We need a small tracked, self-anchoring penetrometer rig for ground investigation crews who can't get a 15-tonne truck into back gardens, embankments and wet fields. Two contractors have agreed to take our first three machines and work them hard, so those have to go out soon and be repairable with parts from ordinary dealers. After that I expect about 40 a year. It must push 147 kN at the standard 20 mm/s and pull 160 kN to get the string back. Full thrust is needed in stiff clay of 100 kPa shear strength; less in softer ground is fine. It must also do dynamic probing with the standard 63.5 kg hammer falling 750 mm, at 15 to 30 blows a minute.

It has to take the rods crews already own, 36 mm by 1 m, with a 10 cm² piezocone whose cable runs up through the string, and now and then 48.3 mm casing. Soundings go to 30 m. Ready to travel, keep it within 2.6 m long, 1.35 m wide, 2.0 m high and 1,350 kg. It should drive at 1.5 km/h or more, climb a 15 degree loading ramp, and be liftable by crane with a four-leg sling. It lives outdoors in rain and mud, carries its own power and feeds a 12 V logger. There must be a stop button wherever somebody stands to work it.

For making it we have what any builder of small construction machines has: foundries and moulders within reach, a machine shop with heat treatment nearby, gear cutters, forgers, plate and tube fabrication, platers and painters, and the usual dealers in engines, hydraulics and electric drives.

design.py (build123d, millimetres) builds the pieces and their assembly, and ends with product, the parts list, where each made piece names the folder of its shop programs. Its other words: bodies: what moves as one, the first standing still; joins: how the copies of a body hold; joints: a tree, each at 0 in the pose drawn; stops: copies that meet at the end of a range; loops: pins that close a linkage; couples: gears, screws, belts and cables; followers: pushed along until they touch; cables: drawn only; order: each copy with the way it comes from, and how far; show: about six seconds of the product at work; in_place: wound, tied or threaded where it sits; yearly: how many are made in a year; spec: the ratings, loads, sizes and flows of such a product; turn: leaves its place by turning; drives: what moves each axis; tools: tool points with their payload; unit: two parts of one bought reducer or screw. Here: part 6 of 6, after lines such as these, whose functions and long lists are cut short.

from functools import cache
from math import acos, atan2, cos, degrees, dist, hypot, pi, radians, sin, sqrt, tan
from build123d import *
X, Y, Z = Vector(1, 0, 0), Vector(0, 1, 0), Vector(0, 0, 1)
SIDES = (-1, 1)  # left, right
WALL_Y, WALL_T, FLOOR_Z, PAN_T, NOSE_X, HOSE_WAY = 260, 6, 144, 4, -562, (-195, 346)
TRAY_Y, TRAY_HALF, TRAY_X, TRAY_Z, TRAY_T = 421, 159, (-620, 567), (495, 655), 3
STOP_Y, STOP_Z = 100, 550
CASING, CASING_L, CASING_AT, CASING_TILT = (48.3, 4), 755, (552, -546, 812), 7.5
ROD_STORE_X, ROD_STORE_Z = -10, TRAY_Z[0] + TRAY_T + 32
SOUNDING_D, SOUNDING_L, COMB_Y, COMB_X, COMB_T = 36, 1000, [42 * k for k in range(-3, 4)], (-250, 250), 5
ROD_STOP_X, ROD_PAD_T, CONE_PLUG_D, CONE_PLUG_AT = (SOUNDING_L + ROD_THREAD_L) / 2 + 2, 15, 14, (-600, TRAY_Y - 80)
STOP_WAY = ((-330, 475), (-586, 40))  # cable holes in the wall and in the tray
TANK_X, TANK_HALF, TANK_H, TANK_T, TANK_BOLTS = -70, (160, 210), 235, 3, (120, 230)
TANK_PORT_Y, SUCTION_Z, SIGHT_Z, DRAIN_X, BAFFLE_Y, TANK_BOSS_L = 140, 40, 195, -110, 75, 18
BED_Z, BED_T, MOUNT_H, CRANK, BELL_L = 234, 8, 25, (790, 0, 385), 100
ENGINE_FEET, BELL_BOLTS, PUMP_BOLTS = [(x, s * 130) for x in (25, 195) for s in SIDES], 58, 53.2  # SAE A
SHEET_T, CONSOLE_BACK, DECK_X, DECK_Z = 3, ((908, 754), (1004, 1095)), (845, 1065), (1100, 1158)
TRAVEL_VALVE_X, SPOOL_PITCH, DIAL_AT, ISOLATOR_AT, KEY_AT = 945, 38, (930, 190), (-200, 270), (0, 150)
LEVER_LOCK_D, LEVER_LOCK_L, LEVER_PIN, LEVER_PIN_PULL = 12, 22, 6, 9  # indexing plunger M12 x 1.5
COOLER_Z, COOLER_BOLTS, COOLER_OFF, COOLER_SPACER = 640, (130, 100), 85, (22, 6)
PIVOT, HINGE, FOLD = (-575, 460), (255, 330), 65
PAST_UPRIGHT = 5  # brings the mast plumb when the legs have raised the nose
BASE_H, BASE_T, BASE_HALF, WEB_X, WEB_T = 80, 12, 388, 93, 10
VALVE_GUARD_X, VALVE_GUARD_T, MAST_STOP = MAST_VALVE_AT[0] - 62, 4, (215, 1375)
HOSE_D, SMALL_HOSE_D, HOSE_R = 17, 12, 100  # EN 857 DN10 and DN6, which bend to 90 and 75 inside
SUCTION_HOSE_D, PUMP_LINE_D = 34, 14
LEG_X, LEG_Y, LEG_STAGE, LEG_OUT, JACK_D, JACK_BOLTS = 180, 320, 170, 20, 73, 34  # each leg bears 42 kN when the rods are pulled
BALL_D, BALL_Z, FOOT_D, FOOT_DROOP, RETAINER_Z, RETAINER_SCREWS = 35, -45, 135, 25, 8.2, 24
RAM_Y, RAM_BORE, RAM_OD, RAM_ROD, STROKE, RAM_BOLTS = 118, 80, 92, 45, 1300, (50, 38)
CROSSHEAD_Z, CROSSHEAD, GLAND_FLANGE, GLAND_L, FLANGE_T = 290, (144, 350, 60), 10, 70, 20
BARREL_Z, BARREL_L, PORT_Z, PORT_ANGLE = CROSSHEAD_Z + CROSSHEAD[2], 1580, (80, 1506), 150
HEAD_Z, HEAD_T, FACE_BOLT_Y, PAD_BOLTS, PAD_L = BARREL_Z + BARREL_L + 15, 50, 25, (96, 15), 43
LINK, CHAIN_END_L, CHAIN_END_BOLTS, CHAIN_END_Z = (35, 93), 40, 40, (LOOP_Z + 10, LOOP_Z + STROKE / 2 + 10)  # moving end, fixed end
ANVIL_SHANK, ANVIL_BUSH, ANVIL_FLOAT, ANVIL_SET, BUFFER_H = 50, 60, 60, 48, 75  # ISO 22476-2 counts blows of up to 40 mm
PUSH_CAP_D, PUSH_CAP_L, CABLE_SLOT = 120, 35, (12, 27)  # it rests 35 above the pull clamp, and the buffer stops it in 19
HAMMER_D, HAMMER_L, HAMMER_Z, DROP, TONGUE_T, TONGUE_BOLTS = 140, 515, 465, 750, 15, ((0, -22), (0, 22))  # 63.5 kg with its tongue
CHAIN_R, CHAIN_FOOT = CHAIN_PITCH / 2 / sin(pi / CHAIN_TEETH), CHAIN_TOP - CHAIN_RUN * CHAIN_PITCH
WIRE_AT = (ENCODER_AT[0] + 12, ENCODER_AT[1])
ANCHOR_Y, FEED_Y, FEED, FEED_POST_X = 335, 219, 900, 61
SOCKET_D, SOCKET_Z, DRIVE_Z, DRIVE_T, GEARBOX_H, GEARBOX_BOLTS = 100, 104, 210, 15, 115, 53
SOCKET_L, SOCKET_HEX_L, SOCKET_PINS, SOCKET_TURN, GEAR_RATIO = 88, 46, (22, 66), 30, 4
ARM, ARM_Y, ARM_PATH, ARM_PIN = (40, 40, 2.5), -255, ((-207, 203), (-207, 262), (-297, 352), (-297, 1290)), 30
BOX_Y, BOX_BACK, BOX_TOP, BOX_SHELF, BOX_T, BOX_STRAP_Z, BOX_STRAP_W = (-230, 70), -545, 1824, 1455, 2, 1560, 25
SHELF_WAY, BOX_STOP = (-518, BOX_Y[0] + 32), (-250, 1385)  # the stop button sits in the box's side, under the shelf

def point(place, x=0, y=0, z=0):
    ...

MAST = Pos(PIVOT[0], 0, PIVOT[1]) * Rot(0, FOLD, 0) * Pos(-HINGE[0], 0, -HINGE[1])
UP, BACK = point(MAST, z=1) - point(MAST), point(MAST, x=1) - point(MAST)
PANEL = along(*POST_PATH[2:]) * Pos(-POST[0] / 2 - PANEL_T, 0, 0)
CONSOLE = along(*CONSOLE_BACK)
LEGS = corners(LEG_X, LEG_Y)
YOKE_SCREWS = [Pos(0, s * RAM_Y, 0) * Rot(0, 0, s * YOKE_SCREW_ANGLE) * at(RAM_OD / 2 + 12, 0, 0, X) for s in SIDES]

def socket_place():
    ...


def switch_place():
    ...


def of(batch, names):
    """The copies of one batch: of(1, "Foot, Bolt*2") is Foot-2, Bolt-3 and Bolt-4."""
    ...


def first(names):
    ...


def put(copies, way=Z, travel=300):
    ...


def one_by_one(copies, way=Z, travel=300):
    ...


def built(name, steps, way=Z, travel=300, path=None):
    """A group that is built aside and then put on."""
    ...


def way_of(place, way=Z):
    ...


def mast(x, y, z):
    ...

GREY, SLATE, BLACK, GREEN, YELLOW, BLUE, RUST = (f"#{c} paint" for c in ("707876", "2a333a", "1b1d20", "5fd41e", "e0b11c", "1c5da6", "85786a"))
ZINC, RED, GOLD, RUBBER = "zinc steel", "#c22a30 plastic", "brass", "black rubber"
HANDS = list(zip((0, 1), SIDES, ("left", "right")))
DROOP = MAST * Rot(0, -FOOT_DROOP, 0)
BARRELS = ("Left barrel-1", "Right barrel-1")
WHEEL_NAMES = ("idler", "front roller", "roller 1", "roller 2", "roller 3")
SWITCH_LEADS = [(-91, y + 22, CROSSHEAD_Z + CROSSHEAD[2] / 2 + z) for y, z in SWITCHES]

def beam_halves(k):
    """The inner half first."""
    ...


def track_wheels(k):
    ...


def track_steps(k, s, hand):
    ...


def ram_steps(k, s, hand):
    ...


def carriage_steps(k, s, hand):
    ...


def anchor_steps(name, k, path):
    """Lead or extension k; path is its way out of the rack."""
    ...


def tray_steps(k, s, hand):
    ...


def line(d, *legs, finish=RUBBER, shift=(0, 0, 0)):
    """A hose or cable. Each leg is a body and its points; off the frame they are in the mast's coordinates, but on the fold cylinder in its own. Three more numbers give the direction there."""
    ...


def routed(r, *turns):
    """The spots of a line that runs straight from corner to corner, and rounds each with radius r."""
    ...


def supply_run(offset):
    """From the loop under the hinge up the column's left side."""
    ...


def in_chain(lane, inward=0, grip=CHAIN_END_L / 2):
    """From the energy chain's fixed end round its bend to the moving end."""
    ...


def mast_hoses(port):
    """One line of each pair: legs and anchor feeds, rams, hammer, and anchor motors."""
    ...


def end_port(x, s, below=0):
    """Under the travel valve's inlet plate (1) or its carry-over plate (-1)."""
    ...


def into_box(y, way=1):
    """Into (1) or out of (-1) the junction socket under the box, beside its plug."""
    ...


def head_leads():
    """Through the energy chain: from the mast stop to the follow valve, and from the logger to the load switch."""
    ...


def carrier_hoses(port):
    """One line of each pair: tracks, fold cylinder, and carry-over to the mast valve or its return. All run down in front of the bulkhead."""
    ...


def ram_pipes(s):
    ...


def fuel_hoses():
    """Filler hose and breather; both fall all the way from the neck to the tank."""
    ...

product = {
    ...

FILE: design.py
    "stops": [
        {"joint": "fold", "at": 0, "between": ["Column-1", "Rest pad-1"]},
        {"joint": "fold", "at": FOLD + PAST_UPRIGHT, "between": ["Column-1", "Upright buffer-1"]},
        {"joint": "push", "at": 0, "between": ["Ram cap-1", "Ram piston-1"]},
        {"joint": "push", "at": STROKE, "between": ["Ram gland-1", "Ram piston-1"]},
        {"joint": "anvil", "at": 0, "between": ["Anvil-1", "Anvil buffer-1"]},
        {"joint": "anvil", "at": ANVIL_FLOAT, "between": ["Push cap-1", "Crosshead-1"]},
    ],
    "couples": [
        *({"follows": f"{hand} {name}", "drive": f"{hand} track", "between": [track_wheels(k)[i], *of(k, "Sprocket")], "belt": f"Track-{k + 1}"}
          for k, s, hand in HANDS for i, name in enumerate(WHEEL_NAMES)),
        *({"follows": f"{hand} rotor", "drive": f"{hand} spindle", "ratio": GEAR_RATIO, "between": of(k, "Gearbox sun, Gearbox output"), "unit": True} for k, s, hand in HANDS),
        {"follows": "chain wheel", "drive": "hammer lift", "ratio": degrees(1 / CHAIN_R), "between": ["Chain wheel-1", "Chain dog-1"], "belt": "Lift chain-1"},
        *({"follows": f"chain idler {k}", "drive": "chain wheel", "between": [f"Chain idler-{k}", "Chain wheel-1"], "belt": f"Lift chain-{k}"} for k in (1, 2)),
    ],
    "drives": [  # on a cylinder the brake is its load-holding, overcentre or pilot check valve
        *({"joint": f"{hand} track", "by": of(k, "Track motor, Track motor shaft"), "rated": 600, "peak": 800, "speed": 210, "brake": True} for k, s, hand in HANDS),
        {"joint": "fold", "by": first("Fold cylinder, Fold rod"), "rated": 6000, "peak": 9400, "speed": 5, "brake": True},
        {"joint": "push", "by": first("Ram rod, Ram gland"), "rated": 147000, "peak": 160000, "speed": 60, "brake": True},
        {"joint": "hammer lift", "by": first("Hammer motor, Hammer motor shaft"), "rated": 980, "peak": 1350, "speed": 850},
        *({"joint": f"{hand} feed", "by": of(k, "Feed cylinder, Feed rod"), "rated": 7600, "peak": 12500, "speed": 80, "brake": True} for k, s, hand in HANDS),
        *({"joint": f"{hand} spindle", "by": of(k, "Anchor motor, Anchor motor shaft"), "rated": 1000, "peak": 1200, "speed": 240} for k, s, hand in HANDS),
        *({"joint": f"jack {k + 1}", "by": of(k, "Jack cylinder, Jack stage"), "rated": 68000, "peak": 76000, "speed": 40, "brake": True} for k in range(4)),
        *({"joint": f"jack rod {k + 1}", "by": of(k, "Jack stage, Jack rod"), "rated": 43000, "peak": 48000, "speed": 40, "brake": True} for k in range(4)),
    ],
    "tools": [{"on": "Push cap-1", "at": mast(0, 0, CROSSHEAD_Z - ANVIL_FLOAT - PUSH_CAP_L), "payload_kg": 200},  # 30 m of rods
              *({"on": f"Anchor socket-{k + 1}", "at": mast(0, s * ANCHOR_Y, SOCKET_Z), "payload_kg": 27} for k, s, hand in HANDS)],
    "followers": [{"joint": "hammer", "between": ["Hammer hook-1", "Chain dog-1"], "toward": -1}],
    # Oil: tank, tandem pump (21 + 14 l/min, 245 bar), unloader, travel valve (tracks, fold), from its carry-over port to the mast valve (legs, feeds, anchor motors,
    # rams, hammer), cooler, filter, tank. Both banks are open-centre and lie in series: in neutral the oil runs round freely. Each has its own return to the cooler.
    # The track brakes open on the motors' own pressure. Above 170 bar the unloader dumps the larger pump, so the engine gives 11.7 kW at most.
    # Port reliefs: rams 215 bar pushing and at least 165 pulling (set for 160 kN at the clamp), legs 220, tracks 175, fold 160, anchor and hammer motors 140, feeds 100. One anchor at a time turns at full speed.
    # 12 V, 200 A to crank: battery, isolator, starter, and back by the earth lead; the key switch works the ignition and the starter's solenoid.
    # 12 V, 20 A from the engine's alternator through the fuse box: cooler fan 7 A, unloader solenoids 5 A, logger 2.5 A, follow valve 1.7 A.
    # The logger feeds and reads the cone, the depth encoder and the load switch, and counts depth only while a rod holds the cap against the crosshead;
    # the follow valve's plug feeds and reads the anvil switch. The thin cables carry both poles.
    # The four stop buttons lie in series in the fuse box relay's coil, the box's own through its plug: any one earths the ignition and drops the unloader, which cuts every drive.
    "cables": [
        *mast_hoses(0), *mast_hoses(1), *carrier_hoses(0), *carrier_hoses(1), *ram_pipes(-1), *ram_pipes(1),
        *(line(8, *in_chain(s * (LINK[1] / 2 - 4), grip=0), finish="black plastic") for s in SIDES),
        line(5, ("left feed", (-22, -255, 1312, -1, 0, 0), (-55, -255, 1340, 0, 0, 1), (-16, -262, 1376, 1, 0, 0), (26, -300, 1320, 0, -1, -3))),  # whip check on the anchor hoses
        line(SUCTION_HOSE_D, ("frame", *routed(3 * SUCTION_HOSE_D, (138, 0, FLOOR_Z + SUCTION_Z), (170, 0, FLOOR_Z + SUCTION_Z), (245, 0, 234), (414, 0, 278), (450, 186, 245),
                                               (627, 193, 361), (595, 63, CRANK[2]), (595, 42, CRANK[2])))),  # suction, 25 bore; it passes between the clevis plates
        *(line(PUMP_LINE_D, ("frame", *routed(4 * PUMP_LINE_D, (x, 0, 435), (x, 0, low), (503, y, high), (503, y, 750)), (*point(PANEL, -100, y, 62), *way_of(PANEL))))
          for x, y, low, high in ((635, 25, 488, 500), (548, -40, 462, 517))),  # pump lines
        line(HOSE_D, ("frame", *routed(3 * HOSE_D, (645, 120, 930), (645, 190, 930), (610, 212, 812), (730, 212, 812), end_port(-14, 1, 60), end_port(-14, 1)))),  # travel valve, in
        line(HOSE_D, ("frame", *routed(3 * HOSE_D, end_port(14, 1), end_port(14, 1, 70), (750, 234, 805), (620, 234, 805), (552, 234, 720), (552, 150, 720)))),  # and its return
        line(HOSE_D, ("frame", (552, 150, 560, 0, 1, 0), (480, 225, 520, -1, 0, 0), (120, 215, 475), (TANK_X + 40, TANK_PORT_Y, 418, -1, 0, 0))),  # cooler to filter
        line(HOSE_D, ("frame", (*point(PANEL, -37, 0, 70), *way_of(PANEL, -Z)), (552, 0, COOLER_Z + 118, 0, 0, -1))),  # relief and unloader to the cooler
        line(10, ("frame", (405, 215, 270, 1, 0, 0), (700, 228, 290, 1, 0, 0), (800, 170, 390), (815, 100, 415, 0, -1, 0))),  # petrol
        *fuel_hoses(),
        line(6, ("frame", (320, -218, 410, 1, 0, 0), (640, -234, 470), (765, -220, 700), (850, -60, 905), (*point(CONSOLE, -30, *KEY_AT), *way_of(CONSOLE, X)))),  # key switch
        line(6, ("frame", (TRAVEL_VALVE_X, 66, 1105, 0, 1, 0), (*DIAL_AT, DECK_Z[1] - 24, 0, 0, 1))),  # gauge
        line(10, ("frame", (212, -204, 366, 1, 0, 0), (640, -232, 400), (740, -232, 640), (900, -215, 980), (947, -200, 1023, 1, 0, -0.3)), finish=RED),  # battery plus
        line(10, ("frame", (955, -200, 1010, 0, 0, -1), (850, -190, 820), (765, -215, 560), (750, -100, 275), (750, 90, 275), (840, 128, 360, 1, 0, 0)), finish=RED),  # starter
        line(10, ("frame", (212, -74, 366, 1, 0, 0), (560, -90, 300), (790, -92, 300, 1, 0, 0))),  # earth
        line(8, ("frame", (320, -240, 410, 1, 0, 0), (640, -238, 425), (760, -190, 410), (860, -100, 380, 0, 1, 0))),  # engine loom
        line(6, ("frame", (320, -228, 425, 1, 0, 0), (580, -225, 440), (645, -215, 560), (635, -130, 615), (607, -40, COOLER_Z, 0, 1, 0))),  # fan
        line(6, ("frame", (320, -240, 440, 1, 0, 0), (500, -238, 445), (570, -235, 760), (545, -81, 950, 0, 1, 0))),  # solenoids
        line(6, ("frame", (320, -228, 440, 1, 0, 0), (640, -244, 445), (752, -244, 680), (DIAL_AT[0], -DIAL_AT[1], DECK_Z[1] - 40, 0, 0, 1))),  # rear stop
        line(6, ("frame", (232, -228, 440, -1, 0, 0), (-220, -228, 445, -1, 0, 0), (-300, -120, 440, 0, 1, 0), (STOP_WAY[0][0], WALL_Y - 3, STOP_WAY[0][1], 0, 1, 0),
                 (-345, 490, 470, 0, 1, 0), (-420, 525, 465, -1, 0, 0), (-550, 475, 460), (STOP_WAY[1][0], TRAY_Y + STOP_WAY[1][1], TRAY_Z[0], 0, 0, 1),
                 (STOP_WAY[1][0], TRAY_Y + STOP_Y - 11, STOP_Z, 0, 1, 0))),  # front stop
        line(6, ("frame", (232, -228, 410, -1, 0, 0), (-300, -228, 405), (NOSE_X, HOSE_WAY[0], HOSE_WAY[1] - 18, -1, 0, 0)),
             ("mast", (235, -175, 115, -3, 1, 0), *supply_run((0, -11, 0)), (VALVE_GUARD_X - 5, 165, 1000, 0, 0, 1), (VALVE_GUARD_X - 5, 175, 1250, 0, 0, 1),
              (VALVE_GUARD_X - 25, MAST_STOP[0], MAST_STOP[1] - 11, 0, 0, 1))),  # mast stop, and two cores for the follow valve
        *head_leads(),
        line(5, ("crosshead", (*SWITCH_LEADS[0], 0, 1, 0), (-80, 86, 345, 0, 0, 1), (-77, 83, 420, 0, 0, 1), (-77, 83, 1860, 0, 0, 1), (-40, 72, 1925, 3, -1, 0),
                 (0, 62, 1928, 1, 0, 0), (75, 85, 1905), (112, 135, 1900), (110, 165, HEAD_Z + 19, 0, 0, 1))),  # anvil switch
        line(6, ("frame", (232, -240, 425, -1, 0, 0), (-300, -236, 420), (NOSE_X, HOSE_WAY[0], HOSE_WAY[1] + 18, -1, 0, 0)),
             ("mast", (238, -205, 180), (190, -200, 215), (90, -176, 225, -1, 0, 0), (-100, -176, 240, -1, 0, 0)),
             ("arm", (-215, -222, 280), (-297, -230, 420, 0, 0, 1), (-310, -230, 880, 0, 0, 1), (-325, -215, 1100)), into_box(0), finish="grey rubber"),  # logger supply, and two cores for the box's stop
        line(1, ("mast", (*WIRE_AT, BASE_H + 76)), ("crosshead", (*WIRE_AT, CROSSHEAD_Z - 27)), finish="steel"),  # the encoder's draw wire
        line(5, ("mast", (-100, 100, 120, -1, 0, 0), (-150, 0, 170), (-170, -170, 262)),
             ("arm", (-222, -214, 280), (-304, -224, 420, 0, 0, 1), (-317, -224, 880, 0, 0, 1), (-332, -205, 1100)), into_box(-12)),  # encoder
        line(8, ("box", (-357, -198, 1186, -0.1, 0, -1)), ("arm", (-342, ARM_Y, 1097, 0, -1, 0), (-290, -290, 1085), (-255, -255, 1040), (-255, -222.5, 995, 0, 0, -1)), finish=YELLOW),  # logger to the cone socket
        line(6, ("box", (-363, -198, 1334, 0, 0, 1), (-518, -198, 1440, 0, 0, 1), (-486, -198, 1480, 1, 0, 0))),  # inside the box
        line(5, ("box", (*point(switch_place(), z=-30), *way_of(switch_place(), -Z)), (-300, -175, 1390), (-512, -191, 1440, 0, 0, 1), (-486, -185, 1470, 1, 0, 0))),  # logger switch
        line(5, ("box", (-357, -193, 1334, 0, 0, 1), (-335, -130, 1370), (BOX_STOP[0], BOX_Y[1] - 40, BOX_STOP[1], 0, 1, 0))),  # box stop
        line(6, ("frame", *((ROD_STORE_X + way * end, TRAY_Y + y, ROD_STORE_Z, way, 0, 0) for y, way, ends in zip(COMB_Y, (1, -1, 1, -1), ((478, 548), *[(-548, 548)] * 3)) for end in ends),
                 (*CONE_PLUG_AT, TRAY_Z[0] + TRAY_T + CONE_PLUG_D / 2, 0, -1, 0)),
             finish=YELLOW),  # the cone's lead lies threaded through the rods; it is about 40 m long
    ],
    "order": [
        put(first("Belly pan")), put(first("Cross tube*2")), put(first("Chassis clevis*2, Battery tray")), put(["Chassis wall-1"], -Y), put(first("Engine bed, Motor trough"), Y), put(["Chassis wall-2"], Y),
        put(first("Tray bearer*2"), Y, 800),
        *(step for k, s, hand in HANDS for step in one_by_one(beam_halves(k) + of(k, "Pivot boss, Motor pad, Tensioner housing, Tensioner end, Lower post,"
                                                                                     "Post foot, Middle post, Upper post, Post gusset"), Y * s)),
        {"put": first("Bulkhead"), "path": [X * -30, Z * 700]}, put(first("Console side*2"), X), put(first("Console back"), X), put(first("Console deck")), put(first("Handle"), X),
        put(first("Guard post*2")), put(first("Guard bracket*2"), X), put(first("Lever guard, Lever gate")), put(first("Bearer sleeve*8"), Z, 50), put(first("Post sleeve*4"), way_of(PANEL, -X), 70),
        *(step for hand in HANDS for step in track_steps(*hand)),
        *(step for k, s, hand in HANDS for step in (put(of(k, "Lifting eye, Lifting ring") + first("Bearer plug*4")[k::2], Y * s, 40), put(of(k, "Lifting eye nut"), -Y * s, 30))),
        put(first("Towing eye*2"), -Z, 40), put(first("Upright buffer, Nose grommet"), -X), put(first("Buffer bolt"), X, 40),
        *built("oil tank", [put(first("Tank bottom")), *one_by_one(first("Tank baffle, Tank top")), put(first("Tank boss*2, Hatch ring")), put(["Tank boss-3"], -X), put(["Tank boss-4"], -Z),
                            *one_by_one(first("Suction boss, Suction strainer"), X), put(first("Sight glass"), -X), put(first("Drain plug"), -Z),
                            *one_by_one(first("Hatch gasket, Hatch cover")), put(first("Hatch bolt*6")), put(first("Filler, Return filter"))], Z, 450),
        put(first("Tank bolt*4"), Z, 40), put(first("Tank nut*4"), -Z, 30),
        put(first("Fold cylinder, Fold rod")), put(["Clevis pin-1"], Y, 70), *one_by_one(["Pin keeper-1", "Keeper bolt-1"], -Y, 30),
        put(first("Battery"), Z, 400), put(first("Battery clamp")), put(first("Battery bolt"), -Y, 40), put(first("Battery nut"), Y, 30),
        put(first("Fuse box")), put(first("Fuse box bolt*2"), -Y, 30), put(first("Fuel tank"), Z, 350), put(first("Fuel tank bolt*2"), Y, 30),

        put(first("Cooler spacer*4"), -X, 30), put(first("Oil cooler"), -X, 80), put(first("Cooler bolt*4"), X, 110),
        {"put": first("Travel valve"), "path": [Z * -10, X * -60, Z * -100, X * -300]}, put(first("Travel lever*2")), put(first("Fold lever")), put(first("Travel valve bolt*2"), Z, 30),
        put(first("Lever lock, Lever pin"), -Y, 35), put(first("Pressure gauge, Emergency stop button"), Z, 60),
        put(first("Battery isolator, Isolator tag, Key switch"), way_of(CONSOLE, X), 60), put(["Panel nut-1", "Panel nut-3"], -Z, 60), put(["Panel nut-4", "Panel nut-7"], way_of(CONSOLE, -X), 60),
        put(first("Engine mount*4"), Z, 30),
        *built("power pack", [put(first("Engine, Rocker cover*2, Silencer, Silencer shield")),
                              *(put(first(name), -X) for name in ("Coupling", "Bell housing", "Bell housing bolt*4", "Pump", "Pump screw*2"))], path=[Z * 10, X * 900]),
        *({"put": [bolt], "path": [Z * 22, Y * y * 0.7, Z * 500]} for bolt, (_, y) in zip(first("Engine bolt*4"), ENGINE_FEET)),
        *built("mast rest", [put(first("Rest panel")), put(first("Rest cheek*2"), -X), put(first("Rest saddle"), -BACK), put(first("Rest pad"), -BACK),
                             put(first("Unloader valve"), -X), put(first("Unloader bolt*2"), way_of(PANEL, X))], -X),
        put(first("Rest bolt*4"), way_of(PANEL, -X), 100), put(first("Rest nut*4"), way_of(PANEL, X), 17),
        *built("mast", [
            put(first("Base sole")), *(put(first(name), UP) for name in ("Ram seat*2", "Base web*2", "Seat gusset*4", "Base rib*2, Leg rib*4, Lifting lug*2", "Base deck", "Base end*2", "Feed post*4",
                                                                         "Post cap*4, Post tie*2", "Arm socket", "Arm block",
                                                                         "Steady nut, Jam nut*2", "Arm block cap", "Rod guide", "Rod guide screw*2, Lock stop screw*2", "Anchor lock*2", "Lock washer*2", "Lock bolt*2",
                                                                         "Depth encoder", "Encoder screw*2")),
            *one_by_one(first("Pivot bush*2"), UP, 130), put(first("Small hose clip*2"), UP, 40), put(of(3, "Clip screw*2"), UP, 30),
            *built("column", [put(first("Column")), put(first("Column foot"), -UP), put(first("Guide rail*2"), -BACK), put(first("Hinge lug*2, Mast clevis*2, Clip arm"), BACK), put(first("Side nut*2"), -Y, 20),
                              put(first("Hinge tube, Valve arm*2"), Y), put(first("Valve guard, Trough stay*2"), Y), put(first("Hose trough"), Y),
                              *(put(of(k, name), Y * s) for name in ("Post stay", "Hinge bush") for k, s, hand in HANDS)], BACK),
            put(first("Column bolt*4"), UP, 65), put(first("Back rail"), BACK), put(first("Back rail screw*2"), BACK), put(first("Column plug"), UP, 20),
            put(first("Side bolt, Side wing screw"), -Y, 20),
            *(put(first(names)[k::2], Y * s, 30) for names in ("Large hose clip*5", "Clip screw*5") for k, s, hand in HANDS), *one_by_one(of(5, "Large hose clip, Clip screw"), BACK, 30),
            put(of(1, "Energy chain end"), -BACK, 40), put(of(1, "Chain end bolt*2"), BACK, 20),
            *built("push unit", [
                put(first("Crosshead")), *(put(first(name), UP) for name in ("Anvil bush", "Anvil buffer", "Anvil")),
                *(put(first(name), -UP) for name in ("Push cap", "Push cap screw", "Wire eye")),
                *(step for hand in HANDS for step in ram_steps(*hand)), *(put(first(name), -UP) for name in ("Barrel screw*8", "Pull spacer*2", "Pull clamp", "Pull screw*2")),
                put(first("Hammer bar*4"), UP, 40), put(first("Bar yoke"), UP, 1100),
                *(put([screw], way_of(MAST * place), 20) for screw, place in zip(first("Yoke screw*2"), YOKE_SCREWS)),
                *built("hammer", [put(first("Hammer")), *built("hammer hook", [put(first("Hammer tongue")), put(first("Hammer hook"), UP)], UP), put(first("Tongue bolt*2"), UP)], UP, 1500),
                put(first("Head block"), UP), put(first("Head bolt*2"), UP), put(first("Holding valve"), BACK), put(first("Holding valve screw*2"), BACK),
                *built("hammer lift", [
                    put(first("Hammer guide")), put(first("Guide foot, Guide head"), BACK), put(first("Strap lug*2"), -BACK), put(first("Thin latch nut"), BACK), put(first("Latch nut"), Y),
                    *one_by_one(first("Guide cap, Oiling screw"), UP), put(first("Anvil switch, Load switch"), -BACK), put(first("Switch nut*2"), BACK),
                    *(put(of(k, "Latch body, Latch pin"), way, 30) for k, way in enumerate((-BACK, Y))),
                    {"put": first("Chain wheel"), "path": [UP * -150, BACK * 150]}, put(first("Hammer motor, Hammer motor shaft"), BACK),
                    put(first("Hammer motor screw*2"), BACK), put(first("Set screw"), -UP, 30), *one_by_one(first("Chain stud washer, Chain spacer, Chain idler*2, Chain stud"), BACK),
                    *one_by_one(["Chain stud washer-2", "Chain stud bolt-1"], -BACK)], -BACK),
                put(first("Guide screw*4"), -BACK), {"put": first("Lift chain*2, Chain dog"), "in_place": "wound"}], UP, 60),  # each chain is closed by its connecting link
            put(first("Ram rod screw*2"), -UP), *(put(of(k, name), Y * s, 20) for name in ("Guide pad", "Pad plate") for k, s, hand in HANDS),
            {"put": first("Guide pad bolt*4"), "path": [BACK * 62, UP * 90, BACK * 400]},
            *built("hose carrier", [put(first("Hose carrier")), put(first("Energy chain end"), BACK), put(first("Chain end bolt*2"), -BACK)], path=[BACK * 50, UP * 100, Y * 400]),
            put(first("Carrier bolt*2"), BACK, 30),
            put(first("Mast valve, Mast lever*10"), Y), put(first("Mast valve screw*2"), Y), put(["Emergency stop button-3"], BACK, 60), put(["Panel nut-8"], -BACK, 50),
            *(step for hand in HANDS for step in carriage_steps(*hand)),
            *(put(of(k, "Jack cylinder, Jack stage, Jack rod"), -UP) for k in range(4)), put(first("Jack bolt*8"), -UP, 30), put(first("Steady bolt"), -Y),
            put(first("Short jam screw, Long jam screw"), -BACK),
            *({"put": of(k, "Ball retainer"), "turn": {"at": mast(x, y, BALL_Z - LEG_OUT * (x > 0)), "axis": way_of(DROOP), "angle": 180},
               "path": [UP * 8, way_of(DROOP, -X) * 60, UP * -100]} for k, (x, y) in enumerate(LEGS)), put(first("Foot*4"), way_of(DROOP, -Z), 60),
            *({"put": first("Retainer screw*8")[k::2], "path": [way_of(DROOP) * 11, Y * s * 150]} for k, s, hand in HANDS)], -BACK, 400),
        *(step for k, s, hand in HANDS for step in (put(of(k, "Hinge pin"), Y * s, 120), put(of(k, "Hinge pin screw*2, Grease nipple"), Y * s, 30))),
        put(["Clevis pin-2"], Y, 70), *one_by_one(["Pin keeper-2", "Keeper bolt-2"], -Y, 30),
        *(step for hand in HANDS for step in tray_steps(*hand)), put(["Emergency stop button-2"], -X, 50), {"put": ["Panel nut-2"], "path": [X * 45, Z * 300]},
        put(first("Lashing eye"), -Y, 30), {"put": ["Strap nut-1"], "path": [Y * 30, Z * 300]},
        *built("engine cover", [put(first("Engine cover")), put(first("Cover bracket*2"), -X), put(first("Cover top"))], X, 400), put(first("Cover bolt*4"), -Z, 30),
        put(["Friction washer-1"], UP, 30),
        *built("arm", [put(first("Arm root")), put(first("Arm pin"), -UP), *one_by_one(first("Arm crank, Arm tube, Box pin"), UP), put(first("Cable horn*2, Cable ring"), -BACK),
                       *(put(of(k, name), way, 50) for name in ("Arm nut", "Wing screw") for k, way in enumerate((-Y, UP))),
                       put(first("Cone socket"), UP, 70), put(first("Cone socket nut"), -UP, 30)], UP, 150),
        *one_by_one(["Friction washer-2", "Pin keeper-3", "Pivot spring washer-1"], -UP, 28), {"put": ["Keeper bolt-3"], "path": [UP * -28, BACK * -150]}, put(["Friction washer-3"], UP, 200),
        *built("box", [put(first("Box hood")), put(first("Box side"), Y), put(first("Box shelf"), UP, 500), put(first("Box floor"), -UP), put(first("Box roof"), UP), *one_by_one(first("Box doubler, Box sleeve, Box lip"), -Y),
                       put(first("Box rivet*2"), -Y, 20),
                       put(["Pivot bush-3"], -UP, 30), put(["Pivot bush-4"], UP, 30), put(["Grease nipple-3"], -BACK, 20),
                       put(first("Shelf grommet"), UP, 20), put(first("Logger"), BACK, 400), put(first("Logger bolt*2"), -UP, 20),
                       put(first("Cable socket, Cable plug"), way_of(MAST * socket_place()), 30), {"put": ["Panel nut-5"], "path": [way_of(MAST * socket_place()) * -25, BACK * 300]},
                       put(first("Logger switch"), way_of(MAST * switch_place()), 40), {"put": ["Panel nut-6"], "path": [way_of(MAST * switch_place()) * -35, BACK * 300]},
                       put(["Emergency stop button-4"], Y, 60), {"put": ["Panel nut-9"], "path": [Y * -45, BACK * 300]},
                       put(first("Box lid"), BACK), put(first("Box bumper*2"), BACK), {"put": first("Box strap"), "in_place": "tied"}, put(first("Box buckle"), -Y)], UP, 170),
        *one_by_one(["Friction washer-4", "Pin keeper-4", "Pivot spring washer-2", "Keeper bolt-4"], UP, 30), put(first("Strap pin*2"), UP, 45),
        *anchor_steps("extension", 3, [X * -50, Z * 60, X * -1200]), {"put": ["Coupler pin-4"], "path": [Y * 65, Z * 400]},
        *anchor_steps("lead", 0, [Y * 45, Z * 220]), *anchor_steps("extension", 0, [Z * 220]), *anchor_steps("extension", 1, [Z * 110, Y * -60, Z * 110]),
        *anchor_steps("lead", 1, [Z * 220]), *anchor_steps("extension", 2, [Z * 110, Y * -60, Z * 110]),
        *built("casing", one_by_one(first("Casing tube, Casing adaptor"), way_of(Rot(0, CASING_TILT, 0), X), 40), Z, 150),
        put(first("Wall grommet"), Y, 20), put(first("Tray grommet"), Z, 20),
        *({"put": [rod], "path": [Z * 45, Y * (120 - y), Z * 200]} for rod, y in zip(first("Piezocone, Sounding rod*3"), COMB_Y)),
        {"put": first("Cone plug"), "path": [Z * 70, Y * 190, Z * 200]},
        {"put": first("Strap hook"), "path": [Z * -14, Y * -60]}, {"put": first("Load strap"), "in_place": "tied"}, put(first("Strap ratchet"), -Y),
        {"put": first("Strap bolt"), "path": [Y * -100, Z * 150, Y * -400]}, {"put": ["Strap nut-2"], "path": [Y * 30, Z * 150, X * -60, Y * -500]},
    ],
    "show": [
        {"move": {"left track": 180, "right track": 180}, "seconds": 0.6},
        {"move": {"lever pin": LEVER_PIN_PULL}, "seconds": 0.1},
        {"move": {"fold": FOLD}, "seconds": 1.1},
        {"move": {"lever pin": 0, "left strap pin": 45, "right strap pin": 45}, "seconds": 0.2},
        {"move": {"arm": 90, "left lock": 100, "right lock": 100}, "seconds": 0.5},
        {"move": {"left feed": FEED, "right feed": FEED, "push": STROKE, "left strap pin": 0, "right strap pin": 0, **{f"jack {k + 1}": 10 for k in range(4)}}, "seconds": 1},
        {"move": {"left feed": 0, "right feed": 0, "left spindle": 1440, "right spindle": 1440}, "seconds": 1},
        {"move": {"push": 0, "left lock": 0, "right lock": 0}, "seconds": 1.2},
        {"move": {"hammer lift": DROP + ANVIL_SET}, "seconds": 0.7},
        {"move": {"hammer lift": 0}, "seconds": 0.4},
    ],
    "spec": {"size": [2300, 1200, None], "grams": 1100000, "use": "vehicle, outdoor", "volts": 12,
             "work": [{"drive": "push", "by": "fluid", "out": "push", "travel": STROKE, "newtons": 147000, "rated": 160000}],
             "loads": [{"in": barrel, "bar": 245} for barrel in BARRELS],
             "flows": [{"of": "hydraulic oil", "bar": 245, "in": mast(RAM_OD / 2 + 24, s * RAM_Y, BARREL_Z + PORT_Z[0]),
                        "out": mast((RAM_BORE + RAM_ROD) / 4, s * RAM_Y, BARREL_Z + PORT_Z[0] + 20), "bore": 7} for s in SIDES]},
}
